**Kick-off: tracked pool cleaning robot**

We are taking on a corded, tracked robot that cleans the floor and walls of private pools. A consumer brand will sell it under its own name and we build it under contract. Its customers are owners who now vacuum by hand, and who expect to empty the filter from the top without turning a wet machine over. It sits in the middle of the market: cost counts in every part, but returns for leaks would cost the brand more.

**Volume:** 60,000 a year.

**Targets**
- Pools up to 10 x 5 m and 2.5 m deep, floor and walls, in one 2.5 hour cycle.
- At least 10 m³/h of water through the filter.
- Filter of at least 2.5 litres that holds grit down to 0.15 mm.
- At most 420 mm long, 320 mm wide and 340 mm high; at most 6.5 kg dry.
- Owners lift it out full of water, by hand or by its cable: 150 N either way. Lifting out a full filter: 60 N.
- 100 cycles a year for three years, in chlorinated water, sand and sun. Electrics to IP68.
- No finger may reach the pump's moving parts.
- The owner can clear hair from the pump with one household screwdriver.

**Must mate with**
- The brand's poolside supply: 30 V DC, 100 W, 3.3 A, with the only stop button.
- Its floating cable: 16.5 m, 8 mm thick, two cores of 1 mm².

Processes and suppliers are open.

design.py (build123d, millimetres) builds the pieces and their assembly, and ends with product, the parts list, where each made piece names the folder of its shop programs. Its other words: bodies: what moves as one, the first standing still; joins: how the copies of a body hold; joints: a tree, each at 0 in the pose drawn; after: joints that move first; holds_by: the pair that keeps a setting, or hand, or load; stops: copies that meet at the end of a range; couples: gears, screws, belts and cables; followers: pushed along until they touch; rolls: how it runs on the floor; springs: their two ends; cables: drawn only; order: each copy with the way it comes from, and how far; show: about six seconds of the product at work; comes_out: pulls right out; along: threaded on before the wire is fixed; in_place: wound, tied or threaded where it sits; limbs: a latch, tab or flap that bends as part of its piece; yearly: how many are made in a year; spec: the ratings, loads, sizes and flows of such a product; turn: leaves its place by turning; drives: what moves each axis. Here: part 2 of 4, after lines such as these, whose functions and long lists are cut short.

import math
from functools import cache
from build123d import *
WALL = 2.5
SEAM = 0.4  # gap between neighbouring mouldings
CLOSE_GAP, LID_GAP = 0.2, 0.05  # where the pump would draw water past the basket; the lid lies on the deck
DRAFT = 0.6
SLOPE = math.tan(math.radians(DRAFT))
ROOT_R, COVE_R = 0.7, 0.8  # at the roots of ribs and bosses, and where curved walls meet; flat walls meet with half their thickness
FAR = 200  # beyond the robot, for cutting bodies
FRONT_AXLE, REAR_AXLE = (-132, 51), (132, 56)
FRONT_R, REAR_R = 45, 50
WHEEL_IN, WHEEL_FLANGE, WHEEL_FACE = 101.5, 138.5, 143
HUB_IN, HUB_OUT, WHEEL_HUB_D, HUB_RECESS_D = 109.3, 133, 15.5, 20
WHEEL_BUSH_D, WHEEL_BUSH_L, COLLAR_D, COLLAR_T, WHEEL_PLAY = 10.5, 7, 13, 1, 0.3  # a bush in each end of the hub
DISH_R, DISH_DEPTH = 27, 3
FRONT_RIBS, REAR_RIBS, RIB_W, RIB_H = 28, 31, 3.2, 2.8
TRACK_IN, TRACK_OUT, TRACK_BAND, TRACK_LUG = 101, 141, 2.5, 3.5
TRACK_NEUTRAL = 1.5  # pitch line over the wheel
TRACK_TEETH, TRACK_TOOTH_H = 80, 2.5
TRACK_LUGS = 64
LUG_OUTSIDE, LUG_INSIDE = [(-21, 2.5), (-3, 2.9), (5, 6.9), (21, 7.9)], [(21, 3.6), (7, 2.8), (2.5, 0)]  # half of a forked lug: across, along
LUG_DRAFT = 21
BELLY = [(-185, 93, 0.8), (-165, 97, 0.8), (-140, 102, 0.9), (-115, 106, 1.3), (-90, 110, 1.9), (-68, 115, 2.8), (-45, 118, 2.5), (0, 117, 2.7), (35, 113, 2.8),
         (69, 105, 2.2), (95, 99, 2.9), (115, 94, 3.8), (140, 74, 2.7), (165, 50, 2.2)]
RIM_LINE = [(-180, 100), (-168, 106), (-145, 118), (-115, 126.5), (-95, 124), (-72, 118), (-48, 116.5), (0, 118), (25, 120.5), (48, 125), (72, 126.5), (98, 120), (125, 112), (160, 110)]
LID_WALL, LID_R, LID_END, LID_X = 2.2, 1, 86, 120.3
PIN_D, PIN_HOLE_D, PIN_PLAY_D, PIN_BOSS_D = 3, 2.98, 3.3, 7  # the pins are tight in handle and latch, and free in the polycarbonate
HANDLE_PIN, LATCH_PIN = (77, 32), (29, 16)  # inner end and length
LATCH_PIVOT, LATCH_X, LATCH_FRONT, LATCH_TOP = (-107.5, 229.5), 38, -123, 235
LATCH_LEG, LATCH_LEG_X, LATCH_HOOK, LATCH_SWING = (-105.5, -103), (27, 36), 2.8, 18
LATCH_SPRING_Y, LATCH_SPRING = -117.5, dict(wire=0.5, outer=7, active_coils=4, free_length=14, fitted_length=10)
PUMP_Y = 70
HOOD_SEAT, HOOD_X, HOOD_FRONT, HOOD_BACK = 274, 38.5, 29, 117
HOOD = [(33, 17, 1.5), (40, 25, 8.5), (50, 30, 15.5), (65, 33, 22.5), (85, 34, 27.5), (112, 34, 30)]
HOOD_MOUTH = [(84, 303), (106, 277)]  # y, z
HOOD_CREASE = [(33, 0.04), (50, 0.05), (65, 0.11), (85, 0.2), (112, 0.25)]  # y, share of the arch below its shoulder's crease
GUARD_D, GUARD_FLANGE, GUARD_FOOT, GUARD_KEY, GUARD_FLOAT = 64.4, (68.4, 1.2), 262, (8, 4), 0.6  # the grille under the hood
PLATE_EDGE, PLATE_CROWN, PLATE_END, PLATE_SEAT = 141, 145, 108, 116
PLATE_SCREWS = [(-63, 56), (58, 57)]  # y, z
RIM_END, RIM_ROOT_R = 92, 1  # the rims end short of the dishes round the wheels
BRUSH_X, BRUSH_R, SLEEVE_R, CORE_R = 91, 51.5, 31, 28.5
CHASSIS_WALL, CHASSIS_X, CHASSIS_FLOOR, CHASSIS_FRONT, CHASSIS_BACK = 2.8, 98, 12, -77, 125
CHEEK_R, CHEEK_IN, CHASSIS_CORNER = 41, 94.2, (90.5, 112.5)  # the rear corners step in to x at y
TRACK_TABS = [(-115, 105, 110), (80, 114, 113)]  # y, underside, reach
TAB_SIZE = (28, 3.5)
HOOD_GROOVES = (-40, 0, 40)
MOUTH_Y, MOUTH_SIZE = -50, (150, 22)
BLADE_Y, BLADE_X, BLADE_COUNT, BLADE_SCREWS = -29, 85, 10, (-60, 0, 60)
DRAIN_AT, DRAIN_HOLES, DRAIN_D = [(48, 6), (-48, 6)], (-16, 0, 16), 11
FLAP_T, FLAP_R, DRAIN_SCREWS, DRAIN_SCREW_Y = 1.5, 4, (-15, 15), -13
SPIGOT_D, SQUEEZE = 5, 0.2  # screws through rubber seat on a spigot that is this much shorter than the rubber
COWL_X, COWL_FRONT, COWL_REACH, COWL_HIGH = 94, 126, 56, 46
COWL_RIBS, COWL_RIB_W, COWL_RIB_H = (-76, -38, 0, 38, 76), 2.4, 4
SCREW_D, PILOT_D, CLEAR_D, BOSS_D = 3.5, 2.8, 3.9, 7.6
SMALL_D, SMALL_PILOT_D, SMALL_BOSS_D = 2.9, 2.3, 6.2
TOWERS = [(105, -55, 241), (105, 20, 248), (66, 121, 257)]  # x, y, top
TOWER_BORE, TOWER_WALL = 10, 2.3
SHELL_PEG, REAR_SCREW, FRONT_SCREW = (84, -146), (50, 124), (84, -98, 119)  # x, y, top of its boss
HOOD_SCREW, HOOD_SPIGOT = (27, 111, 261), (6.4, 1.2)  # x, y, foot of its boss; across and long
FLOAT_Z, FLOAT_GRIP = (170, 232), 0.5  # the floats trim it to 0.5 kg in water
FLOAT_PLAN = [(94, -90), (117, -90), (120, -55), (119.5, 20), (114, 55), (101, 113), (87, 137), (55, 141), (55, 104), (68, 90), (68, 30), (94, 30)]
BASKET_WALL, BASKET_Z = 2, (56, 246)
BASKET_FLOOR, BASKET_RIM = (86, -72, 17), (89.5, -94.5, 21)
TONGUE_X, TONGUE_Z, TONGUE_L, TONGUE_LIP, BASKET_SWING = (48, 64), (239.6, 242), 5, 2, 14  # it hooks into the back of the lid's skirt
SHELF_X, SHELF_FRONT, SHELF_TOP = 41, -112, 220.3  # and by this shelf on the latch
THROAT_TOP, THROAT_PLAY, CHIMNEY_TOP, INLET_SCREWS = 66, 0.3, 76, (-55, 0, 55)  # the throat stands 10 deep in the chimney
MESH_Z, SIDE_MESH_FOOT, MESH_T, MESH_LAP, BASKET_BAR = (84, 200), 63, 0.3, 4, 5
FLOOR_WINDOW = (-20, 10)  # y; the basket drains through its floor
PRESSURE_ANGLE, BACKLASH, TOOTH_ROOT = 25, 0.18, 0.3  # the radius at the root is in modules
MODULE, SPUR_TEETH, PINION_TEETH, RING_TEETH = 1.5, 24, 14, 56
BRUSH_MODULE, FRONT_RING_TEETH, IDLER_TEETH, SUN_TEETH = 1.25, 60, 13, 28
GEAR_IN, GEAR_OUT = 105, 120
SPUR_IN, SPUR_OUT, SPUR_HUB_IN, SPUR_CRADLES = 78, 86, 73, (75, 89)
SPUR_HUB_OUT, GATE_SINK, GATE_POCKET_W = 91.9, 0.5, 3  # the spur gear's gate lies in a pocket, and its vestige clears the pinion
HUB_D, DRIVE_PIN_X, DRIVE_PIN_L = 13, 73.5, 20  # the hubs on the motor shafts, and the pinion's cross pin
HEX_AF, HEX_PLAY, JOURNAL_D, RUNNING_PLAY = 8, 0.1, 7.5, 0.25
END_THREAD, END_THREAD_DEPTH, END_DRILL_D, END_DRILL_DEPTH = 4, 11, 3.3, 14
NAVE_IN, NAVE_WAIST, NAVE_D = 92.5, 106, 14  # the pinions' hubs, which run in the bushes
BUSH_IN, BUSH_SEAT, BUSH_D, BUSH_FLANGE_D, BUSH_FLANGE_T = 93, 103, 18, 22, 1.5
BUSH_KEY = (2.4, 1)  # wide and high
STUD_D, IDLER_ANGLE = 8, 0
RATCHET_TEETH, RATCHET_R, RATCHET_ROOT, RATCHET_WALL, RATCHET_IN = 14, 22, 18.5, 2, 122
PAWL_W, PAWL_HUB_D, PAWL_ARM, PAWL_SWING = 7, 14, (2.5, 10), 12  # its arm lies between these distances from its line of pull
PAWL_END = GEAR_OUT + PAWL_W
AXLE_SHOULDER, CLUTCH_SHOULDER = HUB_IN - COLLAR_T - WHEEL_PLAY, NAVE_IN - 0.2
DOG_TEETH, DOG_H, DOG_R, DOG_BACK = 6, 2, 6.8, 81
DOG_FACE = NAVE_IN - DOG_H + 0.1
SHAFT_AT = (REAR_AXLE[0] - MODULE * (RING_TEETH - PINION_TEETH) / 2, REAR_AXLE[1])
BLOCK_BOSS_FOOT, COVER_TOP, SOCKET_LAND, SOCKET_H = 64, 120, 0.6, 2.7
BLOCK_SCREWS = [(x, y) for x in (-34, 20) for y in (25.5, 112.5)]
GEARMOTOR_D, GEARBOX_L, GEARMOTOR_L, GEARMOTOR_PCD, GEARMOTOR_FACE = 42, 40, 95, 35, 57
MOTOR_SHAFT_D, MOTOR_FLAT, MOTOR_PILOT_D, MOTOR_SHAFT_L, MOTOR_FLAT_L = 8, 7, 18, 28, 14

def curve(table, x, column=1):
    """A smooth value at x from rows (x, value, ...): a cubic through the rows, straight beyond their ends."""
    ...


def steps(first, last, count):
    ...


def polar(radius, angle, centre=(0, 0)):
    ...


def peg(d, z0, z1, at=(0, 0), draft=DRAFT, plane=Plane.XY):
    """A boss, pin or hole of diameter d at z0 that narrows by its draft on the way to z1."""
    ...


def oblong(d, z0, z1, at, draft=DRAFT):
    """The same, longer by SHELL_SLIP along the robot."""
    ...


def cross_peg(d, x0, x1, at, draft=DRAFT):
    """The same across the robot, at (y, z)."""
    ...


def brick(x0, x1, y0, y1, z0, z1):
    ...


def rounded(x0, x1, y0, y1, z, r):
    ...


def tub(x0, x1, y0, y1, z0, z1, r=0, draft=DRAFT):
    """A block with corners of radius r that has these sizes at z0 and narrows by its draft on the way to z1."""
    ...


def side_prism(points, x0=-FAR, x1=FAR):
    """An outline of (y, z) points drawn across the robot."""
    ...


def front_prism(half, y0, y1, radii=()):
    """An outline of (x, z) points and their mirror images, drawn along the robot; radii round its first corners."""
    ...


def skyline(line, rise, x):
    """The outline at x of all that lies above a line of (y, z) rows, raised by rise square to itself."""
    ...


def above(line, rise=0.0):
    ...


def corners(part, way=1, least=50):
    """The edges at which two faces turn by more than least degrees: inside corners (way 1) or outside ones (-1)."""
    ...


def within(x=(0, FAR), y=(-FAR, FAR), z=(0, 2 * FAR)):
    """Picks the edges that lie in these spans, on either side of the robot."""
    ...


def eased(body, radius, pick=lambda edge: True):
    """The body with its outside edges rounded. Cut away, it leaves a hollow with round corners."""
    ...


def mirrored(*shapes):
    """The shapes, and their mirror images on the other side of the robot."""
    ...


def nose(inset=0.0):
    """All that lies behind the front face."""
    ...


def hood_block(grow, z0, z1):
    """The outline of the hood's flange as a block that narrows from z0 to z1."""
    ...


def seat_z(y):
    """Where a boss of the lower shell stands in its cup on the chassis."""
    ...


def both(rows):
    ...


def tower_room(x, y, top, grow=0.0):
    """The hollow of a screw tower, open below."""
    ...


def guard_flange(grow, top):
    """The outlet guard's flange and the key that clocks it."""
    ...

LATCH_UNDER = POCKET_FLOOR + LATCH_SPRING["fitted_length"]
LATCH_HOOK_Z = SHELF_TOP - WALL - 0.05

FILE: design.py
@cache
def make_latch():
    """It holds the basket in the lid. Its hooks lie straight below its pivot, so that no weight opens it."""
    y, z = LATCH_PIVOT
    front, back = LATCH_LEG
    under = LATCH_UNDER
    lean = (under - LATCH_HOOK_Z) * SLOPE
    with BuildPart() as latch:
        add(tub(-LATCH_X, LATCH_X, LATCH_FRONT, back + 0.4, LATCH_TOP, under, 2))
        add([tub(-LATCH_X + 5, LATCH_X - 5, rib - 0.7, rib + 0.7, LATCH_TOP - 0.5, LATCH_TOP + 0.8, 0, 10) for rib in steps(LATCH_FRONT + 2, LATCH_FRONT + 8, 3)])
        add(mirrored(tub(LATCH_PIN[0] - 1.5, LATCH_X - 0.4, y - 3.4, y + 3.2, LATCH_TOP, z - 3.3)))  # ears for the pins, and a beam between them
        add(tub(1 - LATCH_PIN[0], LATCH_PIN[0] - 1, front + 0.2, back - 0.1, under + 1, z - 3))
        with BuildPart(mode=Mode.PRIVATE) as leg:  # with its hook and lead-in
            with BuildSketch(Plane.YZ):
                Polygon((back + lean, under + 1), (front, under + 1), (front, LATCH_HOOK_Z), (front - LATCH_HOOK, LATCH_HOOK_Z), (front - LATCH_HOOK, LATCH_HOOK_Z - 1),
                        (front + 1, LATCH_HOOK_Z - 7), (back - lean / 2, LATCH_HOOK_Z - 7), align=None)
            extrude(amount=LATCH_X)
            with BuildSketch(Plane.XY.offset(under + 2)):
                with Locations((sum(LATCH_LEG_X) / 2, back + 1)):
                    Trapezoid(LATCH_LEG_X[1] - LATCH_LEG_X[0], 8, 88, align=(Align.CENTER, Align.MIN), rotation=180)
            extrude(amount=-30, taper=DRAFT, mode=Mode.INTERSECT)
        add(mirrored(leg.part))
        floor = LATCH_PIN[0] + 0.2  # the pin holes are blind, so that the press has a stop
        add(mirrored(cross_peg(PIN_HOLE_D, floor, FAR, LATCH_PIVOT, 0), cross_peg(PIN_HOLE_D, floor, floor - 0.5, LATCH_PIVOT, 45)), mode=Mode.SUBTRACT)
        add(peg(LATCH_SPRING["outer"] - 1.6, under + 0.5, under - 1.2, (0, LATCH_SPRING_Y), 15))  # the spring's seat
    return latch.part


@cache
def hood_dome(inset=0.0):
    def arch(y):
        wide, high = curve(HOOD, y) - inset * 1.05, curve(HOOD, y, 2) + 3 - inset * math.hypot(1, curve(HOOD, y + 0.5, 2) - curve(HOOD, y - 0.5, 2))
        foot = HOOD_SEAT - 3
        crown = Edge.make_bezier(*[(wide * u, y, foot + high * v) for u, v in ((1, 0), (0.95, 0.95), (0.75, 1.17), (0, 1), (-0.75, 1.17), (-0.95, 0.95), (-1, 0))])
        share = curve(HOOD_CREASE, y)
        feet, creases = [crown.position_at(t, PositionMode.PARAMETER) for t in (0, 1)], [crown.position_at(t, PositionMode.PARAMETER) for t in (share, 1 - share)]
        top = Edge.make_spline([crown.position_at(t, PositionMode.PARAMETER) for t in steps(share, 1 - share, 11)])
        return Wire([top, *Wire.make_polygon([creases[1], feet[1], feet[0], creases[0]], close=False).edges()])
    return Solid.make_loft([arch(y) for y in steps(HOOD[0][0] + inset * 1.5, HOOD[-1][0] + inset, 9)])


def hood_mouth(shift=0.0):
    """All behind the slanted mouth."""
    (y0, z0), (y1, z1) = HOOD_MOUTH
    return side_prism([(y0 + shift - (y1 - y0) / 2, z0 + (z0 - z1) / 2), (y1 + shift + (y1 - y0) / 2, z1 - (z0 - z1) / 2), (FAR, z1 - (z0 - z1) / 2), (FAR, z0 + (z0 - z1) / 2)])


def hood_sill(shift=0.0):
    """All behind the rear edge of the opening in the flange."""
    y = HOOD_MOUTH[1][0] - 1 + shift
    return side_prism([(y + 0.3, HOOD_SEAT - 10), (y - 1.2, HOOD_SEAT + 40), (FAR, HOOD_SEAT + 40), (FAR, HOOD_SEAT - 10)])


@cache
def make_outlet_hood():
    spigot, deep = HOOD_SPIGOT
    with BuildPart() as hood:
        add(hood_block(0, HOOD_SEAT, HOOD_SEAT + WALL))
        add(hood_dome() - hood_mouth() - brick(-FAR, FAR, 0, FAR, 0, HOOD_SEAT + 1))
        add(hood_dome(LID_WALL) - hood_sill(), mode=Mode.SUBTRACT)
        for at in both([HOOD_SCREW[:2]]):  # it is screwed on from outside
            add(peg(spigot, HOOD_SEAT + 1, HOOD_SEAT - deep, at))
            add(peg(CLEAR_D, HOOD_SEAT - deep - 1, HOOD_SEAT + WALL + 1, at, 0), mode=Mode.SUBTRACT)
    return hood.part


@cache
def make_outlet_guard():
    """It lifts out once the hood is off, and the impeller then comes up the flow tube."""
    r, top, foot = GUARD_D / 2, HOOD_SEAT, HOOD_SEAT - 6
    lean = (top - GUARD_FOOT) * 2 * SLOPE
    with BuildPart() as guard:
        add(guard_flange(0, top).moved(Location((0, -PUMP_Y, 0))))
        add(turned((0, top), (r, top), (r - lean, GUARD_FOOT + 2), (r - 1.1, GUARD_FOOT), (0, GUARD_FOOT)))  # its skirt leads into the tube
        add(peg(2 * (r - 2), GUARD_FOOT - 1, top + 1, draft=2 * DRAFT), mode=Mode.SUBTRACT)
        with PolarLocations(0, 6):  # six vanes and four rings. Gaps under 5 keep a child's finger from the impeller
            add(tub(6.4, r - 1.4, -0.9, 0.9, top, foot, 0, 2))
        add([coring(ring - 0.7, ring + 0.7, top, foot, 1) for ring in (6.7, 12.7, 18.7, 24.7)])
        add([tub(-6.7, 6.7, -0.9, 0.9, top, foot, 0, 2), tub(-0.9, 0.9, -6.7, 6.7, top, foot, 0, 2)])
    return guard.part


@cache
def make_left_float():
    z0, z1 = FLOAT_Z
    with BuildPart() as block:
        with BuildSketch(Plane.XY.offset(z0)) as plan:
            Polygon(*FLOAT_PLAN, align=None)
            fillet(plan.vertices(), 4)
        extrude(amount=z1 - z0, taper=1)
        add([tower_room(*tower, TOWER_WALL - FLOAT_GRIP) for tower in TOWERS], mode=Mode.SUBTRACT)
    return block.part


@cache
def make_right_float():
    with BuildPart() as block:
        add(make_left_float())
        mirror(about=Plane.YZ, mode=Mode.REPLACE)
    return block.part


# ---------------------------------------------------------------- basket

def basket_size(z, inset=0.0):
    """Half width, front and back of the basket at a height."""
    t = (z - BASKET_Z[0]) / (BASKET_Z[1] - BASKET_Z[0])
    half, front, back = (a + (b - a) * t for a, b in zip(BASKET_FLOOR, BASKET_RIM))
    return half - inset, front + inset, back - inset


def basket_body(inset=0.0, past=0.0):
    def outline(z):
        half, front, back = basket_size(z, inset)
        return rounded(-half, half, front, back, z, 7 - inset)
    return Solid.make_loft([outline(BASKET_Z[0] + inset), outline(BASKET_Z[1] + past)], ruled=True)


def throat(z0, z1, grow=0.0, draft=DRAFT):
    """The suction passage, which narrows upward from the mouth."""
    e = grow - (z0 - CHASSIS_FLOOR) * SLOPE
    wide, long = MOUTH_SIZE
    return tub(-wide / 2 - e, wide / 2 + e, MOUTH_Y - long / 2 - e, MOUTH_Y + long / 2 + e, z0, z1, 5 + grow, draft)


CHIMNEY_BORE = WALL + THROAT_PLAY  # out from the suction passage
INLET_SCREW_Y, INLET_SEAT = MOUTH_Y + MOUTH_SIZE[1] / 2 + CHIMNEY_BORE + 7, CHIMNEY_TOP + FLAP_T - SQUEEZE
END_WINDOW_X, BASKET_POST = 72, 12


def side_window(lap=0.0):
    """The corners (y, z) of the opening in a side of the basket."""
    z0, z1 = SIDE_MESH_FOOT - lap, MESH_Z[1] + lap
    post = BASKET_POST - lap
    return [(basket_size(z0)[1] + post, z0), (basket_size(z0)[2] - post, z0), (basket_size(z1)[2] - post, z1), (basket_size(z1)[1] + post, z1)]


def basket_bay(inset=0.0):
    """The upright stretch of the front wall over the shelf."""
    front, foot = BASKET_RIM[1], SHELF_TOP - WALL + inset
    return tub(inset - SHELF_X, SHELF_X - inset, front - 0.35 + inset * 1.25, front + 12, foot, BASKET_Z[1] + inset, 0, -DRAFT if inset else DRAFT)


def latch_slots(z0, z1):
    return mirrored(brick(LATCH_LEG_X[0] - 1.2, LATCH_LEG_X[1] + 1.2, LATCH_LEG[0] - 0.8, LATCH_LEG[1] + 5, z0, z1))


@cache
def make_basket():
    z0, z1 = MESH_Z
    middle, under, back = (z0 + z1) / 2, SHELF_TOP - WALL, BASKET_RIM[2]
    (sill, top), end = TONGUE_Z, back + TONGUE_L

    def rib(x):
        section = lambda y, t, deep: Wire.make_polygon([(x - t, y, under + 1), (x + t, y, under + 1), (x + t, y, under - deep), (x - t, y, under - deep)])
        return Solid.make_loft([section(SHELF_FRONT + 1, 0.7, 1), section(BASKET_RIM[1] + 6, 1, 12)], ruled=True)

    with BuildPart() as basket:
        add([basket_body(), basket_bay(), brick(1 - SHELF_X, SHELF_X - 1, SHELF_FRONT, BASKET_RIM[1] + 1, under, SHELF_TOP)])
        add([rib(0), *mirrored(rib(LATCH_LEG_X[0] - 3), rib(LATCH_LEG_X[1] + 2.6))])
        add([basket_body(BASKET_WALL, 1), basket_bay(BASKET_WALL), *latch_slots(under - 1, SHELF_TOP + 1)], mode=Mode.SUBTRACT)
        add(mirrored(side_prism([(back - 1, sill), (end - 2.2, sill), (end - 1.9, sill - TONGUE_LIP), (end - 0.3, sill - TONGUE_LIP), (end, sill), (end - 0.3, top - 0.8), (back - 1, top)])
                     & tub(*TONGUE_X, 0, FAR, top, sill - TONGUE_LIP)))
        with BuildSketch(Plane.YZ):
            Polygon(*side_window(), align=None)
            with Locations((0, middle)):
                Rectangle(2 * FAR, BASKET_BAR, mode=Mode.SUBTRACT)
        extrude(amount=FAR, both=True, mode=Mode.SUBTRACT)
        with BuildSketch(Plane.XZ):
            with Locations((0, middle)):
                Rectangle(2 * END_WINDOW_X, z1 - z0)
                Rectangle(2 * FAR, BASKET_BAR, mode=Mode.SUBTRACT)
                with GridLocations(2 * END_WINDOW_X / 3, 0, 2, 1):
                    Rectangle(BASKET_BAR, z1 - z0, mode=Mode.SUBTRACT)
        extrude(amount=FAR, both=True, mode=Mode.SUBTRACT)
        with BuildSketch(Plane.XY.offset(BASKET_Z[0])):
            with Locations((0, sum(FLOOR_WINDOW) / 2)):
                Rectangle(2 * END_WINDOW_X, FLOOR_WINDOW[1] - FLOOR_WINDOW[0])
                with GridLocations(END_WINDOW_X / 2, 0, 3, 1):
                    Rectangle(BASKET_BAR, 2 * FAR, mode=Mode.SUBTRACT)
        extrude(amount=BASKET_WALL, mode=Mode.SUBTRACT)
        add(throat(BASKET_Z[0] + 1, CHIMNEY_TOP, CHIMNEY_BORE + BASKET_WALL))  # the chimney keeps dirt from falling back
        for x in INLET_SCREWS:
            add([peg(SPIGOT_D + 2.4, BASKET_Z[0] + 1, CHIMNEY_TOP, (x, INLET_SCREW_Y)), peg(SPIGOT_D - 0.1, CHIMNEY_TOP - 1, INLET_SEAT, (x, INLET_SCREW_Y)),
                 tub(x - 0.9, x + 0.9, INLET_SCREW_Y - 7, INLET_SCREW_Y, BASKET_Z[0] + 1, CHIMNEY_TOP - 0.5)])
            add(peg(SMALL_PILOT_D + 0.1, INLET_SEAT, BASKET_Z[0] + BASKET_WALL, (x, INLET_SCREW_Y)), mode=Mode.SUBTRACT)
        add([throat(BASKET_Z[0] - 1, CHIMNEY_TOP + 1, CHIMNEY_BORE), throat(BASKET_Z[0] - 0.1, BASKET_Z[0] + 1.5, CHIMNEY_BORE + 1.1, 40)], mode=Mode.SUBTRACT)
    return basket.part


def mesh_plane(corners):
    """The plane of a mesh panel from three corners of the wall's inner face; z points into the basket."""
    a, b, c = map(Vector, corners)
    normal = (b - a).cross(c - a).normalized()
    return Plane(a, b - a, normal)


def side_mesh_corners(side):
    return [(side * basket_size(z, BASKET_WALL)[0], y, z) for y, z in side_window(MESH_LAP)]


def side_mesh_outline():
    corners = side_mesh_corners(-1)
    return [tuple(mesh_plane(corners[:3]).to_local_coords(Vector(corner)))[:2] for corner in corners]


@cache
def make_side_mesh():
    with BuildPart() as mesh:
        with BuildSketch():
            Polygon(*side_mesh_outline(), align=None)
        extrude(amount=MESH_T)
    return mesh.part


END_MESH = (2 * (END_WINDOW_X + MESH_LAP), MESH_Z[1] - MESH_Z[0] + 2 * MESH_LAP)


@cache
def make_end_mesh():
    with BuildPart() as mesh:
        with BuildSketch():
            Rectangle(*END_MESH)
        extrude(amount=MESH_T)
    return mesh.part


FLOOR_MESH = (END_MESH[0], FLOOR_WINDOW[1] - FLOOR_WINDOW[0] + 2 * MESH_LAP)


@cache
def make_floor_mesh():
    with BuildPart() as mesh:
        with BuildSketch():
            Rectangle(*FLOOR_MESH)
        extrude(amount=MESH_T)
    return mesh.part


INLET_FLAP = (MOUTH_SIZE[0] + 2 * CHIMNEY_BORE + 6, MOUTH_SIZE[1] + 2 * CHIMNEY_BORE + 15)
INLET_FLAP_Y = MOUTH_Y + 4.5
DRAIN_FLAP, DRAIN_FLAP_Y = (52, 28), -5


@cache
def make_inlet_flap():
    with BuildPart() as flap:
        with BuildSketch(Plane.XY.offset(CHIMNEY_TOP)):
            with Locations((0, INLET_FLAP_Y)):
                RectangleRounded(*INLET_FLAP, FLAP_R)
            with Locations([(x, INLET_SCREW_Y) for x in INLET_SCREWS]):
                Circle(SPIGOT_D / 2, mode=Mode.SUBTRACT)
        extrude(amount=FLAP_T)
    return flap.part


@cache
def make_drain_flap():
    with BuildPart() as flap:
        with BuildSketch():
            RectangleRounded(*DRAIN_FLAP, FLAP_R)
            with Locations([(x, DRAIN_SCREW_Y - DRAIN_FLAP_Y) for x in DRAIN_SCREWS]):
                Circle(SPIGOT_D / 2, mode=Mode.SUBTRACT)
        extrude(amount=FLAP_T)
    return flap.part


# ---------------------------------------------------------------- chassis

BRUSH_WELL_R = 55
DRAIN_SEATS = [(x + dx, y + DRAIN_SCREW_Y, CHASSIS_FLOOR - FLAP_T + SQUEEZE) for x, y in DRAIN_AT for dx in DRAIN_SCREWS]
BLADE_SEATS = [(x, BLADE_Y, CHASSIS_FLOOR - WALL + SQUEEZE) for x in BLADE_SCREWS]
RIM_RISE = SEAM / 2 - CLOSE_GAP  # the chassis's top over the rim line
IDLER_REACH = (BRUSH_MODULE * (FRONT_RING_TEETH - IDLER_TEETH) / 2, BRUSH_MODULE * (SUN_TEETH + IDLER_TEETH) / 2)
IDLER_SPREAD = math.degrees(math.acos((IDLER_REACH[0] ** 2 + IDLER_REACH[1] ** 2 - (BRUSH_MODULE * IDLER_TEETH) ** 2) / (2 * IDLER_REACH[0] * IDLER_REACH[1])))
IDLERS = [polar(IDLER_REACH[0], IDLER_ANGLE, FRONT_AXLE), polar(IDLER_REACH[1], IDLER_ANGLE + IDLER_SPREAD, FRONT_AXLE)]


def chassis_plan(inset, x):
    """The tub's sides and tail, with their draft, from half width x at the rim."""
    tail, step = CHASSIS_CORNER

    def outline(z):
        e = inset + (120 - z) * SLOPE
        half = [(x - e, -2 * FAR), (x - e, step - e), (tail - e, step - e), (tail - e, CHASSIS_BACK - e)]
        return Wire.make_polygon([(u, v, z) for u, v in half] + [(-u, v, z) for u, v in reversed(half)])
    return Solid.make_loft([outline(0), outline(140)], ruled=True)


@cache
def chassis_tub(inset=0.0):
    radius = BRUSH_WELL_R + inset
    low, high = polar(radius, 8, FRONT_AXLE), polar(radius, 66, FRONT_AXLE)
    with BuildPart() as body:
        with BuildSketch(Plane.YZ):
            with BuildLine():
                ThreePointArc(low, polar(radius, 40, FRONT_AXLE), high)
                Polyline(high, (high[0] - 2, 139), (FAR, 139), (FAR, CHASSIS_FLOOR + inset), (CHASSIS_FRONT + 1 + inset, CHASSIS_FLOOR + inset), low)
            make_face()
        extrude(amount=FAR, both=True)
        add(chassis_plan(inset, CHASSIS_X), mode=Mode.INTERSECT)
    return body.part


def cheek_outline(inset=0.0):
    """The side of the chassis: a disc behind each wheel and the wall between."""
    with BuildSketch(Plane.YZ) as side:
        with Locations(FRONT_AXLE, REAR_AXLE):
            Circle(CHEEK_R - inset)
        Polygon((FRONT_AXLE[0], CHASSIS_FLOOR + 1 + inset), (CHASSIS_CORNER[1] - 1 - inset, CHASSIS_FLOOR + 1 + inset), (CHASSIS_CORNER[1] - 1 - inset, 138),
                (-158 + inset, 138), (-158 + inset, FRONT_AXLE[1]), align=None)
    return side.sketch.face()


def hexagon(flats, z0, z1, plane=Plane.XY, at=(0, 0), waist=None):
    """A hexagon from z0 to z1. A moulded one has its size at the waist, and widens from there by its draft."""
    def outline(z):
        wide = flats if waist is None else flats + 2 * abs(z - waist) * SLOPE
        return Wire.make_polygon([plane.from_local_coords((*polar(wide / math.sqrt(3), 60 * k, at), z)) for k in range(6)])
    if waist is None:
        return Solid.extrude(Face(outline(z0)), plane.z_dir * (z1 - z0))
    return Solid.make_loft([outline(z) for z in sorted({z0, waist, z1})], ruled=True)


def between_cheeks():
    return front_prism([(CHEEK_IN + (120 - z) * SLOPE, z) for z in (-30, 160)], -2 * FAR, 2 * FAR)


def track_tab(y, z, reach):
    long, thick = TAB_SIZE
    root = CHASSIS_X - 1.2
    section = lambda x, e: rounded(y - long / 2 + e, y + long / 2 - e, z + (x - root) * SLOPE, z + thick - (x - root) * SLOPE, x, 0)
    return Solid.make_loft([section(root, 0), section(reach - 3, 1), section(reach, 4)], ruled=True).moved(Location(Plane.YZ))


def driver_way(at, grow=0.0):
    """The channel in the back wall by which a driver passes the rear axle on its way to a shell screw."""
    return peg(10 + 2 * grow, CHASSIS_FLOOR - 1, seat_z(at[1]) - WALL + grow, at)


def bush_seat(at, grow):
    wide, high = BUSH_KEY
    y, z, g = *at, 0.1 + grow / 2
    keyway = tub(y, y + BUSH_D / 2 + high + g, z - wide / 2 - g, z + wide / 2 + g, BUSH_SEAT, BUSH_IN - 1).moved(Location(Plane.YZ))
    return cross_peg(BUSH_D + grow, BUSH_SEAT, BUSH_IN - 1, at) + keyway


def axle_seats(grow=0.0):
    """The holes for the bushes and the rear axle on the +x side."""
    return [*(bush_seat(at, grow) for at in (FRONT_AXLE, SHAFT_AT)), hexagon(HEX_AF + HEX_PLAY + grow, BUSH_IN, HUB_IN, Plane.YZ, REAR_AXLE, BUSH_IN)]


def fender():
    """The flange that the shell stands on; at the front it is the brush's hood. It thins outward over the tracks."""
    under = [skyline(RIM_LINE, max(abs(x) - CHASSIS_X + 2, 0) * 1.2 * SLOPE - CHASSIS_WALL + RIM_RISE, x) for x in (-TRACK_OUT, 2 - CHASSIS_X, CHASSIS_X - 2, TRACK_OUT)]
    ys = steps(-180, 137, 14)
    edge = Edge.make_spline([(curve(BELLY, y) + 1.2, y, 90) for y in ys])
    other = edge.mirror(Plane.YZ)
    return Solid.extrude(Face(Wire([edge, Edge.make_line(edge @ 1, other @ 1), other, Edge.make_line(other @ 0, edge @ 0)])), (0, 0, 50)) & nose(-0.6) & Solid.make_loft(under, ruled=True)


def spur_cradle(x):
    """The spur gear's hub lies in two of these until the shaft picks it up."""
    (y, z), r = SHAFT_AT, NAVE_D / 2 + 0.5
    return tub(x - 1.3, x + 1.3, y - r - 3, y + r + 3, CHASSIS_FLOOR + 1, z - 1) - cross_peg(2 * r, x - 2, x + 2, SHAFT_AT, 0)


def block_socket(at):
    """A tower's mouth, which takes a boss of the motor block."""
    r, z = BOSS_D / 2 - 0.03, BLOCK_BOSS_FOOT
    flare = (SOCKET_H + 1 - SOCKET_LAND) * math.tan(math.radians(30))
    return turned((0, z), (r, z), (r, z + SOCKET_LAND), (r + flare, z + SOCKET_H + 1), (0, z + SOCKET_H + 1)).moved(Location((*at, 0)))


@cache
def make_chassis():
    floor = CHASSIS_FLOOR + CHASSIS_WALL
    wall = CHASSIS_X - 2.2  # bosses on the sides start inside the wall
    with BuildPart() as cheeks:
        extrude(cheek_outline(), amount=FAR, both=True)
        add(chassis_plan(0, CHASSIS_X).moved(Location((0, 70, 0))), mode=Mode.INTERSECT)
        add(between_cheeks(), mode=Mode.SUBTRACT)
    with BuildPart() as chassis:
        add([chassis_tub(), cheeks.part])
        add(fender())
        add(above(RIM_LINE, RIM_RISE), mode=Mode.SUBTRACT)
        slits = within(x=(CHEEK_IN, FAR), y=(CHASSIS_CORNER[1] - 2, FAR))  # the cheeks behind the tub's corners are too thin at their roots for a cove
        fillet(corners(chassis.part).filter_by(slits, reverse=True).filter_by(lambda edge: edge.length > 10), CHASSIS_WALL / 2)
        add(eased(chassis_tub(CHASSIS_WALL), CHASSIS_WALL / 2), mode=Mode.SUBTRACT)
        with BuildSketch(Plane.XY.offset(FRONT_AXLE[1] + BRUSH_R)):
            with Locations([(x, -150) for x in HOOD_GROOVES]):
                SlotOverall(26, 2, rotation=90)
        extrude(amount=25, mode=Mode.SUBTRACT)  # air slits over the brush
        add(mirrored(*(track_tab(*tab) for tab in TRACK_TABS)))
        # suction throat, screw bosses and drains
        add(throat(floor - 1, THROAT_TOP - 2, WALL))
        fillet(chassis.edges(Select.NEW), WALL / 2)
        add(throat(THROAT_TOP - 2, THROAT_TOP, WALL, 35))
        add([peg(SMALL_BOSS_D, floor - 1, floor + 8, at) for *at, _ in BLADE_SEATS + DRAIN_SEATS])
        fillet(chassis.edges(Select.NEW), ROOT_R)
        add([peg(SPIGOT_D - 0.1, CHASSIS_FLOOR + 1, z, at) for *at, z in BLADE_SEATS + DRAIN_SEATS])
        add([throat(CHASSIS_FLOOR - 1, THROAT_TOP + 1), *(peg(SMALL_PILOT_D, z, floor + 6.2, at) for *at, z in BLADE_SEATS + DRAIN_SEATS),
             *(peg(DRAIN_D, CHASSIS_FLOOR - 1, floor + 1, (x + dx, y), 2) for x, y in DRAIN_AT for dx in DRAIN_HOLES)], mode=Mode.SUBTRACT)
        # towers under the motor block, cradles, cups and bosses under the shell
        add([peg(13.4, floor - 1, BLOCK_BOSS_FOOT + SOCKET_H, at) for at in BLOCK_SCREWS])
        fillet(chassis.edges(Select.NEW), ROOT_R)
        add([spur_cradle(x) for x in SPUR_CRADLES])
        add([block_socket(at) for at in BLOCK_SCREWS], mode=Mode.SUBTRACT)
        add([hole for at in BLOCK_SCREWS for hole in (eased(peg(8.8, CHASSIS_FLOOR - 1, BLOCK_BOSS_FOOT - WALL, at), ROOT_R), peg(CLEAR_D, BLOCK_BOSS_FOOT + 1, BLOCK_BOSS_FOOT - 4, at, 0))], mode=Mode.SUBTRACT)
        add([driver_way(at, 2.3) & chassis_tub(CHASSIS_WALL / 2) for at in both([REAR_SCREW])])
        add([driver_way(at) for at in both([REAR_SCREW])], mode=Mode.SUBTRACT)
        for *at, cup in both([(*SHELL_PEG, oblong), (*REAR_SCREW, peg)]):
            z = seat_z(at[1])
            add(cup(BOSS_D + 5, z + 10, z - WALL, at, 2) - above(RIM_LINE, -CHASSIS_WALL / 2))
            add([cup(BOSS_D + 0.7, z + 10, z, at), peg(CLEAR_D, z + 1, z - 4, at, 0)], mode=Mode.SUBTRACT)
        x, y, z = FRONT_SCREW
        add(mirrored(*(part & chassis_tub(CHASSIS_WALL / 2) for part in (peg(BOSS_D + 0.7, z - 30, z, (x, y)), tub(x, CHASSIS_X, y - 1.2, y + 1.2, z - 30, z - 2)))))
        add([peg(PILOT_D + 0.1, z, z - 19, at) for at in both([(x, y)])], mode=Mode.SUBTRACT)
        # seats of the bushes and the rear axle, bosses for the side plates, studs for the idlers, and the rib that the lifted pawl rests on
        add(mirrored(*(cross_peg(BUSH_D + 4.8, wall + 0.4, BUSH_SEAT, at) for at in (FRONT_AXLE, SHAFT_AT)), cross_peg(14, wall + 0.4, AXLE_SHOULDER, REAR_AXLE),
                     *(cross_peg(BOSS_D + 0.6, wall + 0.4, PLATE_SEAT, at) for at in PLATE_SCREWS)))
        fillet(chassis.edges(Select.NEW), ROOT_R)
        add([part for at in IDLERS for part in (cross_peg(STUD_D + 2.4, wall + 0.4, GEAR_IN - 0.2, at), cross_peg(STUD_D + 0.1, GEAR_IN - 1, GEAR_OUT + 0.3, at, 0.5))])
        add(across(-1, SHAFT_AT, PAWL_TURN) * tub(PAWL_REACH - 9, PAWL_REACH - 2, -PAWL_ARM[1] - 2, -PAWL_ARM[1], PAWL_END - 2, wall + 0.4, 0, -DRAFT).moved(Location((0, -0.06, 0))))
        add(mirrored(*axle_seats(), *(cross_peg(PILOT_D, PLATE_SEAT, CHASSIS_X, at) for at in PLATE_SCREWS)), mode=Mode.SUBTRACT)
        add([cross_peg(PILOT_D + 0.1, GEAR_OUT + 0.3, CHASSIS_X, at) for at in IDLERS], mode=Mode.SUBTRACT)
    return chassis.part


def cowl_body(inset=0.0, bulge=0.0):
    """The rounded back between the rear wheels, open toward the chassis."""
    front, z = COWL_FRONT - 3, REAR_AXLE[1]
    with BuildPart() as body:
        with BuildSketch(Plane.YZ):
            with Locations((front, z)):
                Ellipse(COWL_REACH + 3 + bulge - inset, COWL_HIGH - inset)
        extrude(amount=FAR, both=True)
        add(cowl_slab(inset - COWL_X, COWL_X - inset, COWL_FRONT - inset), mode=Mode.INTERSECT)
    return body.part

def cowl_slab(x0, x1, y):
    """All between x0 and x1 at y, narrowing by its draft toward the back."""
    return tub(x0, x1, -FAR, FAR, y, FAR).moved(Location(Plane(origin=(0, 0, 0), x_dir=(1, 0, 0), z_dir=(0, 1, 0))))


@cache
def make_rear_cowl():
    with BuildPart() as cowl:
        add(cowl_body())
        add([cowl_body(0.4, COWL_RIB_H + 0.4) & cowl_slab(x - COWL_RIB_W / 2 - 0.4, x + COWL_RIB_W / 2 + 0.4, COWL_FRONT + 1) for x in COWL_RIBS])
        add(cowl_body(WALL), mode=Mode.SUBTRACT)
        # it hangs on the rear axle by two eyes; its notches pass the driver and let water in and out
        add(mirrored(cross_peg(18, COWL_X - WALL + 0.2, COWL_X - 0.3, REAR_AXLE, 0)))
        add([hexagon(HEX_AF + RUNNING_PLAY, -FAR, FAR, Plane.YZ, REAR_AXLE), *(peg(12, 0, FAR, at, 0) for at in both([REAR_SCREW]))], mode=Mode.SUBTRACT)
    return cowl.part


@cache
def make_blade_row():
    front = BLADE_Y - 7
    with BuildPart() as blades:
        with BuildSketch(Plane.YZ):
            Polygon((front, CHASSIS_FLOOR), (front + 0.3, 1), (front + 1.7, 1), (front + 2.4, CHASSIS_FLOOR - WALL), (BLADE_Y + 6, CHASSIS_FLOOR - WALL), (BLADE_Y + 6, CHASSIS_FLOOR), align=None)
        extrude(amount=BLADE_X, both=True)
        add([tub(x - 1, x + 1, front - 2, front + 4, 0, CHASSIS_FLOOR - WALL - 1, 0, 2) for x in steps(-BLADE_X, BLADE_X, BLADE_COUNT + 1)[1:-1]], mode=Mode.SUBTRACT)
        add([peg(SPIGOT_D, CHASSIS_FLOOR + 1, CHASSIS_FLOOR - 3, (x, BLADE_Y), 0) for x in BLADE_SCREWS], mode=Mode.SUBTRACT)
    return blades.part


def track_line(y, inset):
    """The height of the upper run's inner face, less inset."""
    return FRONT_AXLE[1] + FRONT_R + (y - FRONT_AXLE[0]) * math.tan(TRACK_TILT) - inset


TRACK_TILT = 2 * math.atan2(REAR_R - FRONT_R, REAR_AXLE[0] - FRONT_AXLE[0])
TRACK_FOOT = FRONT_AXLE[1] - FRONT_R


def plate_outline(inset, end, x):
    return Wire.make_polygon([(x, -end, TRACK_FOOT + inset), (x, end, TRACK_FOOT + inset), (x, end, track_line(end, inset)), (x, -end, track_line(-end, inset))])


def plate_rims(inset, end, way):
    """A block between the runs of the track, which narrows away from the plate (way 1) or widens (-1)."""
    lean = way * (PLATE_CROWN - WHEEL_IN) * SLOPE
    return Solid.make_loft([plate_outline(inset + lean, end - lean, WHEEL_IN + 2), plate_outline(inset, end, PLATE_CROWN + 1)], ruled=True)


@cache
def plate_crown(inset=0.0):
    """All that lies behind the side plate's face: crowned, and dished round both wheels."""
    with BuildPart() as crown:
        with BuildSketch(Plane.XZ):
            with BuildLine():
                arc = ThreePointArc((PLATE_EDGE - 0.8 - inset, 0), (PLATE_CROWN - inset, 55), (PLATE_EDGE - 0.8 - inset, 110))
                Polyline(arc @ 1, (WHEEL_IN, 110), (WHEEL_IN, 0), arc @ 0)
            make_face()
        extrude(amount=PLATE_END + 5, both=True)
        for axle, radius in ((FRONT_AXLE, FRONT_R), (REAR_AXLE, REAR_R)):
            add(cross_peg(2 * (radius + 20), PLATE_CROWN + 1.5 - inset, PLATE_EDGE - 1.4 - inset, axle, 73), mode=Mode.SUBTRACT)
    return crown.part


@cache
def make_left_side_plate():
    guide = TRACK_TOOTH_H + 1
    with BuildPart() as plate:
        add(plate_crown() - plate_crown(WALL))
        add(Solid.extrude(Face(plate_outline(0.6, PLATE_END, WHEEL_IN + 20)), (30, 0, 0)), mode=Mode.INTERSECT)
        rims = plate_rims(guide, RIM_END, 1) - plate_rims(guide + 2.2, PLATE_END, -1).moved(Location((-0.5, 0, 0)))
        add(rims & plate_crown(WALL / 2))  # they back the track's two runs
        fillet(corners(plate.part), RIM_ROOT_R)
        add([cross_peg(2 * (radius + 1.6), WHEEL_IN - 1, PLATE_CROWN + 2, axle) for axle, radius in ((FRONT_AXLE, FRONT_R), (REAR_AXLE, REAR_R))], mode=Mode.SUBTRACT)
        with BuildSketch(Plane.XZ) as facet:  # the lens-shaped facet low on its face
            Polygon((PLATE_CROWN - 1.7, 33), (PLATE_CROWN + 1, 4), (PLATE_CROWN + 4, 4), (PLATE_CROWN + 4, 50), (PLATE_CROWN + 0.5, 50), align=None)
        add(Solid.revolve(facet.sketch.face().rotate(Axis((PLATE_CROWN + 2200, 0, 0), (0, 0, 1)), -2.4), 4.8, Axis((PLATE_CROWN + 2200, 0, 0), (0, 0, 1))), mode=Mode.SUBTRACT)
        for at in PLATE_SCREWS:
            add(cross_peg(12, PLATE_CROWN - 1.5, PLATE_SEAT, at))
            fillet(plate.edges(Select.NEW), RIM_ROOT_R)
            add([cross_peg(8, PLATE_CROWN + 1, PLATE_SEAT + WALL, at), cross_peg(CLEAR_D, PLATE_SEAT - 1, PLATE_SEAT + 4, at, 0)], mode=Mode.SUBTRACT)
    return plate.part


@cache
def make_right_side_plate():
    with BuildPart() as plate:
        add(make_left_side_plate())
        mirror(about=Plane.YZ, mode=Mode.REPLACE)
    return plate.part


# ---------------------------------------------------------------- gears, wheels, tracks and brush
# Round pieces are drawn along z, and z is the distance from the middle of the robot.

def cog(count, flank_points, z):
    """A toothed outline. flank_points: (radius, half angle) from root to tip; the last three lie on an arc."""
    edges = []
    for k in range(count):
        spot = lambda r, a: (*polar(r, k * 360 / count + a), z)
        rising, falling = [spot(r, -a) for r, a in flank_points], [spot(r, a) for r, a in reversed(flank_points)]
        root, angle = flank_points[0]
        if len(flank_points) == 4:
            edges.append(Edge.make_line(*rising[:2]))
        edges.append(Edge.make_three_point_arc(*rising[-3:]) if len(rising) > 2 else Edge.make_line(*rising))
        edges.append(Edge.make_line(rising[-1], falling[0]))
        edges.append(Edge.make_three_point_arc(*falling[:3]) if len(falling) > 2 else Edge.make_line(*falling))
        if len(flank_points) == 4:
            edges.append(Edge.make_line(*falling[2:]))
        edges.append(Edge.make_three_point_arc(falling[-1], spot(root, 180 / count), spot(root, 360 / count - angle)))
    return Wire(edges)


def gear_outline(module, teeth, z, grow=-BACKLASH / 2, addendum=1.0, dedendum=1.25):
    """Involute teeth, the first on +x, each flank moved out by grow."""
    pitch, pressure = module * teeth / 2, math.radians(PRESSURE_ANGLE)
    base, root, tip = pitch * math.cos(pressure), pitch - dedendum * module + grow, pitch + addendum * module + grow
    involute = lambda a: math.tan(a) - a
    half = lambda r: math.degrees(math.pi / 2 / teeth + grow / base + involute(pressure) - involute(math.acos(min(base / r, 1))))
    start = base if base > root + 0.4 else root
    points = [(r, half(r)) for r in (start, (start + tip) / 2, tip)]
    return cog(teeth, [(root, half(start))] * (start > root) + points, z)


def gear_teeth(module, teeth, z0, z1):
    return Solid.extrude(Face(gear_outline(module, teeth, z0)), (0, 0, z1 - z0))


def drafted_teeth(module, teeth):
    """The long teeth inside a wheel. They thin outward, as the gaps of its ring gear do."""
    lean = (GEAR_OUT - GEAR_IN) * SLOPE
    return Solid.make_loft([gear_outline(module, teeth, GEAR_IN, -0.01), gear_outline(module, teeth, GEAR_OUT, -0.01 - lean)], ruled=True)


def turned(*outline):
    """A body of revolution about z from its (radius, z) outline."""
    return Solid.revolve(Face(Wire.make_polygon([(r, 0, z) for r, z in outline])), 360, Axis.Z)


def lead_in(d, z, way):
    """The chamfer at the mouth of a bore of diameter d; way is the direction into the bore."""
    return peg(d + 1.2, z - 0.1 * way, z + 0.9 * way, draft=45)


def flat_bore(z0, z1):
    """The seat on a motor shaft and its flat; it is closest at its floor."""
    lean = (z1 - z0) * SLOPE
    return peg(MOTOR_SHAFT_D + 0.02 + 2 * lean, z0, z1) - tub(MOTOR_FLAT - MOTOR_SHAFT_D / 2, 10, -10, 10, z1 + 1, z0 - 1)


def running_bore(z0, z1, d=JOURNAL_D):
    """A bore that runs on a journal, drafted both ways from its middle."""
    r, middle = (d + RUNNING_PLAY) / 2 - 0.02, (z0 + z1) / 2
    mouth = r + (middle - z0 + 1) * SLOPE
    return [turned((0, z0 - 1), (mouth, z0 - 1), (r, middle), (mouth, z1 + 1), (0, z1 + 1)), lead_in(d, z0, 1)]


WHEEL_BACK = WHEEL_FACE - 2.4


def spokes(teeth, inner, outer, foot):
    spoke = tub(inner, outer, -0.85, 0.85, WHEEL_BACK + 0.3, foot, 0, 0.8)
    return [spoke.rotate(Axis.Z, 180 / teeth + angle) for angle in range(0, 360, 180 if teeth % 4 else 90)]


def ratchet():
    """A ring of saw teeth round the rear wheel's hub, for the pawl alone."""
    def outline(z):
        e, pitch = (z - RATCHET_IN) * SLOPE, 360 / RATCHET_TEETH
        tooth = [(RATCHET_ROOT, -0.7 * pitch), (RATCHET_R, -0.15 * pitch), (RATCHET_R, 0), (RATCHET_ROOT, 0)]
        return Wire.make_polygon([(*polar(r + e, RATCHET_TURN + k * pitch + angle + (angle == 0) * math.degrees(e / r)), z) for k in range(RATCHET_TEETH) for r, angle in tooth])
    return Solid.make_loft([outline(RATCHET_IN), outline(WHEEL_BACK - 1.3)], ruled=True) - peg(2 * (RATCHET_ROOT - RATCHET_WALL), RATCHET_IN - 1, WHEEL_BACK)


def wheel(radius, ribs, module, teeth, inside):
    root, recess = radius - RIB_H, HUB_RECESS_D / 2
    moat, lean = (recess + DISH_R) / 2, (WHEEL_FLANGE - WHEEL_IN) * SLOPE
    rim = lambda z, e: cog(ribs, [(root - e, math.degrees((RIB_W / 2 + 0.4 - e) / root)), (radius - 0.1 - e, math.degrees((RIB_W / 2 - 0.3 - e) / radius))], z)
    gaps = lambda z, grow: gear_outline(module, teeth, z, grow, 1.25, 0.9)
    ring_root = module * (teeth / 2 + 1.25) + 0.3
    with BuildPart() as body:
        add(Solid.make_loft([rim(WHEEL_IN, lean), rim(WHEEL_FLANGE, 0)], ruled=True))  # ribs that drive the track
        with BuildSketch(Plane.XZ):
            with BuildLine():
                Polyline((0, WHEEL_FLANGE), (radius, WHEEL_FLANGE), (radius, WHEEL_BACK))
                RadiusArc((radius, WHEEL_BACK), (radius - 2.4, WHEEL_FACE), -2.4)
                Polyline((radius - 2.4, WHEEL_FACE), (0, WHEEL_FACE), (0, WHEEL_FLANGE))
            make_face()
        revolve(axis=Axis.Z)
        add([Solid.make_loft([gaps(GEAR_IN - 0.3, BACKLASH), gaps(WHEEL_BACK, BACKLASH - lean)], ruled=True),  # the ring gear
             peg(2 * ring_root, WHEEL_IN - 1, GEAR_IN - 0.2)], mode=Mode.SUBTRACT)
        add(turned((0, HUB_IN), (WHEEL_HUB_D / 2 - 0.3, HUB_IN), (WHEEL_HUB_D / 2, HUB_OUT - WALL), (recess + 2.2, HUB_OUT - WALL), (recess + 2.4, WHEEL_BACK - DISH_DEPTH + 0.6),
                   (moat, WHEEL_BACK - DISH_DEPTH), (DISH_R + 1, WHEEL_BACK + 0.2), (0, WHEEL_BACK + 0.2)))
        add(inside)
        with BuildSketch(Plane.XZ):  # the dish and the recessed hub
            with BuildLine():
                lip = Polyline((recess + 2, WHEEL_FACE - 0.8), (recess + 0.8, WHEEL_FACE - 0.8), (recess, WHEEL_FACE - 1.6), (recess - 0.2, HUB_OUT), (0, HUB_OUT),
                               (0, WHEEL_FACE + 1), (DISH_R, WHEEL_FACE + 1), (DISH_R, WHEEL_FACE))
                ThreePointArc(lip @ 1, (moat, WHEEL_FACE - DISH_DEPTH), lip @ 0)
            make_face()
        revolve(axis=Axis.Z, mode=Mode.SUBTRACT)
        half = [(WHEEL_BUSH_D / 2 + 0.4, 0), (WHEEL_BUSH_D / 2 - 0.4 * SLOPE, 0.4)]  # the seats of its two bushes
        add(turned((0, HUB_IN), *((r, HUB_IN + z) for r, z in half), (WHEEL_BUSH_D / 2 - (HUB_OUT - HUB_IN) / 2 * SLOPE, (HUB_IN + HUB_OUT) / 2),
                   *((r, HUB_OUT - z) for r, z in reversed(half)), (0, HUB_OUT)), mode=Mode.SUBTRACT)
    return body.part


@cache
def make_front_wheel():
    ring = BRUSH_MODULE * (FRONT_RING_TEETH / 2 + 1.25) + 0.6
    return wheel(FRONT_R, FRONT_RIBS, BRUSH_MODULE, FRONT_RING_TEETH, spokes(FRONT_RING_TEETH, WHEEL_HUB_D / 2 - 1, ring, GEAR_OUT + 6.5))


@cache
def make_rear_wheel():
    ring, band = MODULE * (RING_TEETH / 2 + 1.25) + 0.6, RATCHET_ROOT - RATCHET_WALL / 2
    inside = [ratchet(), *spokes(RING_TEETH, WHEEL_HUB_D / 2 - 1, band, GEAR_OUT + 4), *spokes(RING_TEETH, band - 0.2, ring, PAWL_END + 5.5)]
    return wheel(REAR_R, REAR_RIBS, MODULE, RING_TEETH, inside)


@cache
def make_wheel_bush():
    bore, seat = (JOURNAL_D + 0.2) / 2, WHEEL_BUSH_D / 2 + 0.04  # 0.08 tight in the hub
    tip = seat - WHEEL_BUSH_L * SLOPE
    with BuildPart() as bush:
        with BuildSketch(Plane.XZ):
            Polygon((bore + 0.4, COLLAR_T), (bore, COLLAR_T - 0.4), (bore, 0.3 - WHEEL_BUSH_L), (bore + 0.3, -WHEEL_BUSH_L), (tip - 0.3, -WHEEL_BUSH_L), (tip, 0.6 - WHEEL_BUSH_L),
                    (seat, 0), (COLLAR_D / 2, 0), (COLLAR_D / 2, COLLAR_T), align=None)
        revolve(axis=Axis.Z)
    return bush.part


WHEELBASE = REAR_AXLE[0] - FRONT_AXLE[0]
REAR_WRAP, FRONT_WRAP = (REAR_R + TRACK_NEUTRAL) * (math.pi + TRACK_TILT), (FRONT_R + TRACK_NEUTRAL) * (math.pi - TRACK_TILT)
TRACK_LENGTH = 2 * WHEELBASE + REAR_WRAP + FRONT_WRAP
TRACK_X, TRACK_HALF = (TRACK_IN + TRACK_OUT) / 2, (TRACK_OUT - TRACK_IN) / 2


def on_track(s, out=0.0):
    """The point (y, z) and the outward angle at s along the track from under the front axle, out from its inner face."""
    s %= TRACK_LENGTH
    top = 90 + math.degrees(TRACK_TILT)
    if s < WHEELBASE:
        return (FRONT_AXLE[0] + s, TRACK_FOOT - out), -90
    if s < WHEELBASE + REAR_WRAP:
        angle = -90 + math.degrees((s - WHEELBASE) / (REAR_R + TRACK_NEUTRAL))
        return polar(REAR_R + out, angle, REAR_AXLE), angle
    if s < 2 * WHEELBASE + REAR_WRAP:
        return polar(s - WHEELBASE - REAR_WRAP, top + 90, polar(REAR_R + out, top, REAR_AXLE)), top
    angle = top + math.degrees((s - 2 * WHEELBASE - REAR_WRAP) / (FRONT_R + TRACK_NEUTRAL))
    return polar(FRONT_R + out, angle, FRONT_AXLE), angle


def track_loop(out, half):
    """All inside the track's line at out from its inner face."""
    top = 90 + math.degrees(TRACK_TILT)
    rear = [(-half, *polar(REAR_R + out, a, REAR_AXLE)) for a in (-90, 0, top)]
    front = [(-half, *polar(FRONT_R + out, a, FRONT_AXLE)) for a in (top, 180, 270)]
    loop = Wire([Edge.make_three_point_arc(*rear), Edge.make_line(rear[2], front[0]), Edge.make_three_point_arc(*front), Edge.make_line(front[2], rear[0])])
    return Solid.extrude(Face(loop), (2 * half, 0, 0))


def track_place(s, out, way=1):
    (y, z), angle = on_track(s, out)
    return Location(Plane((0, y, z), (way, 0, 0), (0, *polar(1, angle))))


@cache
def make_track():
    def lug_outline(z):
        e = (TRACK_LUG / 2 + 1.2 - z) * math.tan(math.radians(LUG_DRAFT))
        half = [*((u, v + e, z) for u, v in LUG_OUTSIDE), *((u, v and v - e, z) for u, v in LUG_INSIDE)]
        return Wire.make_polygon(half + [(u, -v, z) for u, v, z in half[-2::-1]])

    lug = Solid.make_loft([lug_outline(0), lug_outline(TRACK_LUG + 1.5)], ruled=True)
    tooth = side_prism([(-2.9, 1), (-2, -TRACK_TOOTH_H), (2, -TRACK_TOOTH_H), (2.9, 1)], 3.5 - TRACK_HALF, TRACK_HALF - 3.5)
    with BuildPart() as tread:
        add(track_loop(TRACK_BAND + TRACK_LUG, TRACK_HALF))
        chamfer([e for f in tread.faces().filter_by(Axis.X) for e in f.edges()], TRACK_LUG - 0.6)
    with BuildPart() as track:
        add(track_loop(TRACK_BAND, TRACK_HALF + 2))
        add([track_place((k + 0.5) * TRACK_LENGTH / TRACK_LUGS, TRACK_BAND - 1.2, (-1) ** k) * lug for k in range(TRACK_LUGS)])
        add(tread.part, mode=Mode.INTERSECT)
        add(track_loop(0, TRACK_HALF + 3), mode=Mode.SUBTRACT)
        add([track_place(k * TRACK_LENGTH / TRACK_TEETH, 0) * tooth for k in range(TRACK_TEETH)])
    return track.part


def nave_radius(z):
    return NAVE_D / 2 - abs(z - NAVE_WAIST) * SLOPE


def nave(end):
    """The hub on which a pinion runs in its bush."""
    return turned((0, NAVE_IN), (nave_radius(NAVE_IN) - 0.3, NAVE_IN), *((nave_radius(z), z) for z in (NAVE_IN + 0.3, NAVE_WAIST, end)), (0, end))


def hex_bore(z0, z1, waist):
    return [hexagon(HEX_AF + HEX_PLAY, z0 - 1, z1 + 1, waist=waist), lead_in(HEX_AF + 0.6, z0, 1), lead_in(HEX_AF + 0.6, z1, -1)]


def coring(inner, outer, z0, z1, draft=DRAFT):
    """A ring-shaped hollow that opens at z0."""
    e = abs(z1 - z0) * math.tan(math.radians(draft))
    return turned((inner, z0), (inner + e, z1), (outer - e, z1), (outer, z0))


def dog_teeth(z, way):
    """Saw teeth on a face at z, standing out along way. Their square faces drive forward; their ramps slip in reverse."""
    wedge = side_prism([(0, z - way * 0.5), (0, z + way * (DOG_H - 0.1)), (way * 0.6, z + way * (DOG_H - 0.1)), (way * 4.4, z), (way * 4.4, z - way * 0.5)], 3, NAVE_D / 2 + 1)
    tooth = wedge & turned((4.9, z - 3), (DOG_R, z - 3), (DOG_R, z + 3), (4.9, z + 3))
    return [tooth.rotate(Axis.Z, k * 360 / DOG_TEETH) for k in range(DOG_TEETH)]


@cache
def make_rear_pinion():
    with BuildPart() as pinion:
        add([nave(GEAR_OUT - 1), drafted_teeth(MODULE, PINION_TEETH)])
        add(hex_bore(NAVE_IN, GEAR_OUT, NAVE_WAIST), mode=Mode.SUBTRACT)
    return pinion.part


@cache
def make_clutch_pinion():
    with BuildPart() as pinion:
        add([peg(NAVE_D, NAVE_WAIST, NAVE_IN), drafted_teeth(MODULE, PINION_TEETH), *dog_teeth(NAVE_IN, -1)])
        add(running_bore(NAVE_IN, GEAR_OUT), mode=Mode.SUBTRACT)
    return pinion.part


@cache
def make_clutch_dog():
    with BuildPart() as dog:
        add([peg(NAVE_D + 0.2, DOG_FACE, DOG_BACK), *dog_teeth(DOG_FACE, 1)])
        add([hexagon(HEX_AF + RUNNING_PLAY, DOG_BACK - 1, DOG_FACE + 0.1, waist=DOG_FACE + 0.1), lead_in(HEX_AF + 0.6, DOG_BACK, 1)], mode=Mode.SUBTRACT)
    return dog.part


@cache
def make_spur_gear():
    rim, end = MODULE * (SPUR_TEETH / 2 - 1.25) - 2.4, SPUR_HUB_OUT
    with BuildPart() as gear:
        add(gear_teeth(MODULE, SPUR_TEETH, SPUR_IN, SPUR_OUT))
        add([coring(5, rim, SPUR_IN - 0.1, SPUR_IN + 2.7), coring(5, rim, SPUR_OUT + 0.1, SPUR_OUT - 2.7)], mode=Mode.SUBTRACT)
        add([peg(NAVE_D, SPUR_IN + 4, SPUR_HUB_IN), peg(NAVE_D, SPUR_IN + 4, end)])
        fillet(corners(gear.part).filter_by(GeomType.CIRCLE), WALL / 2)
        fillet(corners(gear.part), TOOTH_ROOT * MODULE)
        add([*hex_bore(SPUR_HUB_IN, end, SPUR_IN + 4), tub(-GATE_POCKET_W / 2, GATE_POCKET_W / 2, 0, NAVE_D, end + 0.1, end - GATE_SINK, 0, 10)], mode=Mode.SUBTRACT)
    return gear.part


MOTOR_SHAFT_END = GEARMOTOR_FACE + MOTOR_SHAFT_L


@cache
def make_motor_pinion():
    """The shaft's cross pin lies in a slot of its boss, and presses on it with 11 MPa at a stall."""
    rim, web, start = MODULE * (SPUR_TEETH / 2 - 1.25) - 2.4, 2.7, DRIVE_PIN_X - PIN_D / 2 - 0.5
    long, wide = DRIVE_PIN_L / 2 + 0.2, PIN_D / 2 + 0.05
    with BuildPart() as gear:
        add(gear_teeth(MODULE, SPUR_TEETH, SPUR_IN, SPUR_OUT))
        add([coring(5, rim, SPUR_IN - 0.1, SPUR_IN + web), coring(5, rim, SPUR_OUT + 0.1, SPUR_OUT - web)], mode=Mode.SUBTRACT)
        add([peg(HUB_D, SPUR_IN + 4, start), peg(HUB_D, SPUR_IN + 4, MOTOR_SHAFT_END + WALL), tub(-wide - 2.8, wide + 2.8, -long - 2, long + 2, SPUR_IN + 4, start, 2.5)])
        add([peg(MOTOR_SHAFT_D + 0.15, MOTOR_SHAFT_END, start - 1, draft=-0.5), lead_in(MOTOR_SHAFT_D + 0.3, start, 1), tub(-wide, wide, -long, long, start - 0.1, SPUR_IN + web, 0, 0.5),
             peg(END_THREAD + 0.4, start, SPUR_OUT + 3, draft=0)], mode=Mode.SUBTRACT)
    return gear.part


@cache
def make_brush_pinion():
    rim = BRUSH_MODULE * (SUN_TEETH / 2 - 1.25) - 2.2
    with BuildPart() as gear:
        add(drafted_teeth(BRUSH_MODULE, SUN_TEETH))
        fillet(corners(gear.part), TOOTH_ROOT * BRUSH_MODULE)
        add(peg(2 * rim, GEAR_OUT + 0.1, GEAR_IN + WALL, draft=1), mode=Mode.SUBTRACT)
        fillet(corners(gear.part), WALL / 2)
        add(nave(AXLE_SHOULDER))
        fillet(corners(gear.part).sort_by(Axis.Z)[0], ROOT_R)
        add(hex_bore(NAVE_IN, AXLE_SHOULDER, NAVE_WAIST), mode=Mode.SUBTRACT)
    return gear.part


@cache
def make_axle_sleeve():
    with BuildPart() as sleeve:
        add([nave(AXLE_SHOULDER), peg(BUSH_FLANGE_D - 2, GEAR_IN, GEAR_IN + 2, draft=0)])
        add(hex_bore(NAVE_IN, AXLE_SHOULDER, NAVE_WAIST), mode=Mode.SUBTRACT)
    return sleeve.part


@cache
def make_idler():
    with BuildPart() as gear:
        add(drafted_teeth(BRUSH_MODULE, IDLER_TEETH))
        add([*running_bore(GEAR_IN, GEAR_OUT, STUD_D), lead_in(STUD_D, GEAR_OUT, -1)], mode=Mode.SUBTRACT)
    return gear.part


PAWL_LINE = (RATCHET_R + RATCHET_ROOT) / 2  # it pulls along a tangent to this circle
PAWL_REACH = math.sqrt((REAR_AXLE[0] - SHAFT_AT[0]) ** 2 - PAWL_LINE ** 2)


@cache
def make_pawl():
    """A hook that rides on the transmission shaft, where the clutch spring presses it between pinion and washer.
    Going forward that drag holds it up, clear of the ratchet; in reverse it draws it in, and the right wheel stands."""
    (near, far), x, tip = PAWL_ARM, PAWL_REACH, PAWL_LINE - RATCHET_ROOT - 0.05
    with BuildPart() as pawl:
        with BuildSketch(Plane.XY.offset(GEAR_OUT)):
            Circle(PAWL_HUB_D / 2)
            Polygon((0, -PAWL_HUB_D / 2 + 0.5), (10, -far), (x + 2, -far), (x + 6.5, -far + 4.5), (x + 6.5, -near - 1), (x + 1.6, tip), (x, tip), (x, -near), (12, -near), (2, 5), align=None)
        extrude(amount=PAWL_W, taper=DRAFT)
        with BuildSketch(Plane.XY.offset(PAWL_END)):
            Polygon((6.8, -1.5), (4.6, -5.4), (10.5, 2.3 - far), (x + 1.2, 2.3 - far), (x + 4, -far + 5), (x + 2, -near - 0.5), (x + 1, -near - 2.3), (11, -near - 2.3), align=None)
        extrude(amount=3 - PAWL_W, taper=1, mode=Mode.SUBTRACT)
        add(running_bore(GEAR_OUT, PAWL_END), mode=Mode.SUBTRACT)
    return pawl.part


@cache
def make_bush():
    top, (wide, high) = BUSH_SEAT + BUSH_FLANGE_T, BUSH_KEY
    bore = lambda z: (nave_radius(z) + RUNNING_PLAY / 2, z)
    seat = lambda z: (BUSH_D / 2 + 0.04 - (BUSH_SEAT - z) * SLOPE, z)  # 0.08 tight in the chassis
    with BuildPart() as bush:
        with BuildSketch(Plane.XZ):
            Polygon(bore(BUSH_IN), (BUSH_D / 2 - 0.5, BUSH_IN), seat(BUSH_IN + 0.8), seat(BUSH_SEAT), (BUSH_FLANGE_D / 2, BUSH_SEAT),
                    (BUSH_FLANGE_D / 2, top), (NAVE_D / 2 + 0.6, top), bore(top - 0.5), align=None)
        revolve(axis=Axis.Z)
        add(tub(BUSH_D / 2 - 1, BUSH_D / 2 + high, -wide / 2, wide / 2, BUSH_SEAT + 0.5, BUSH_IN + 1))
    return bush.part
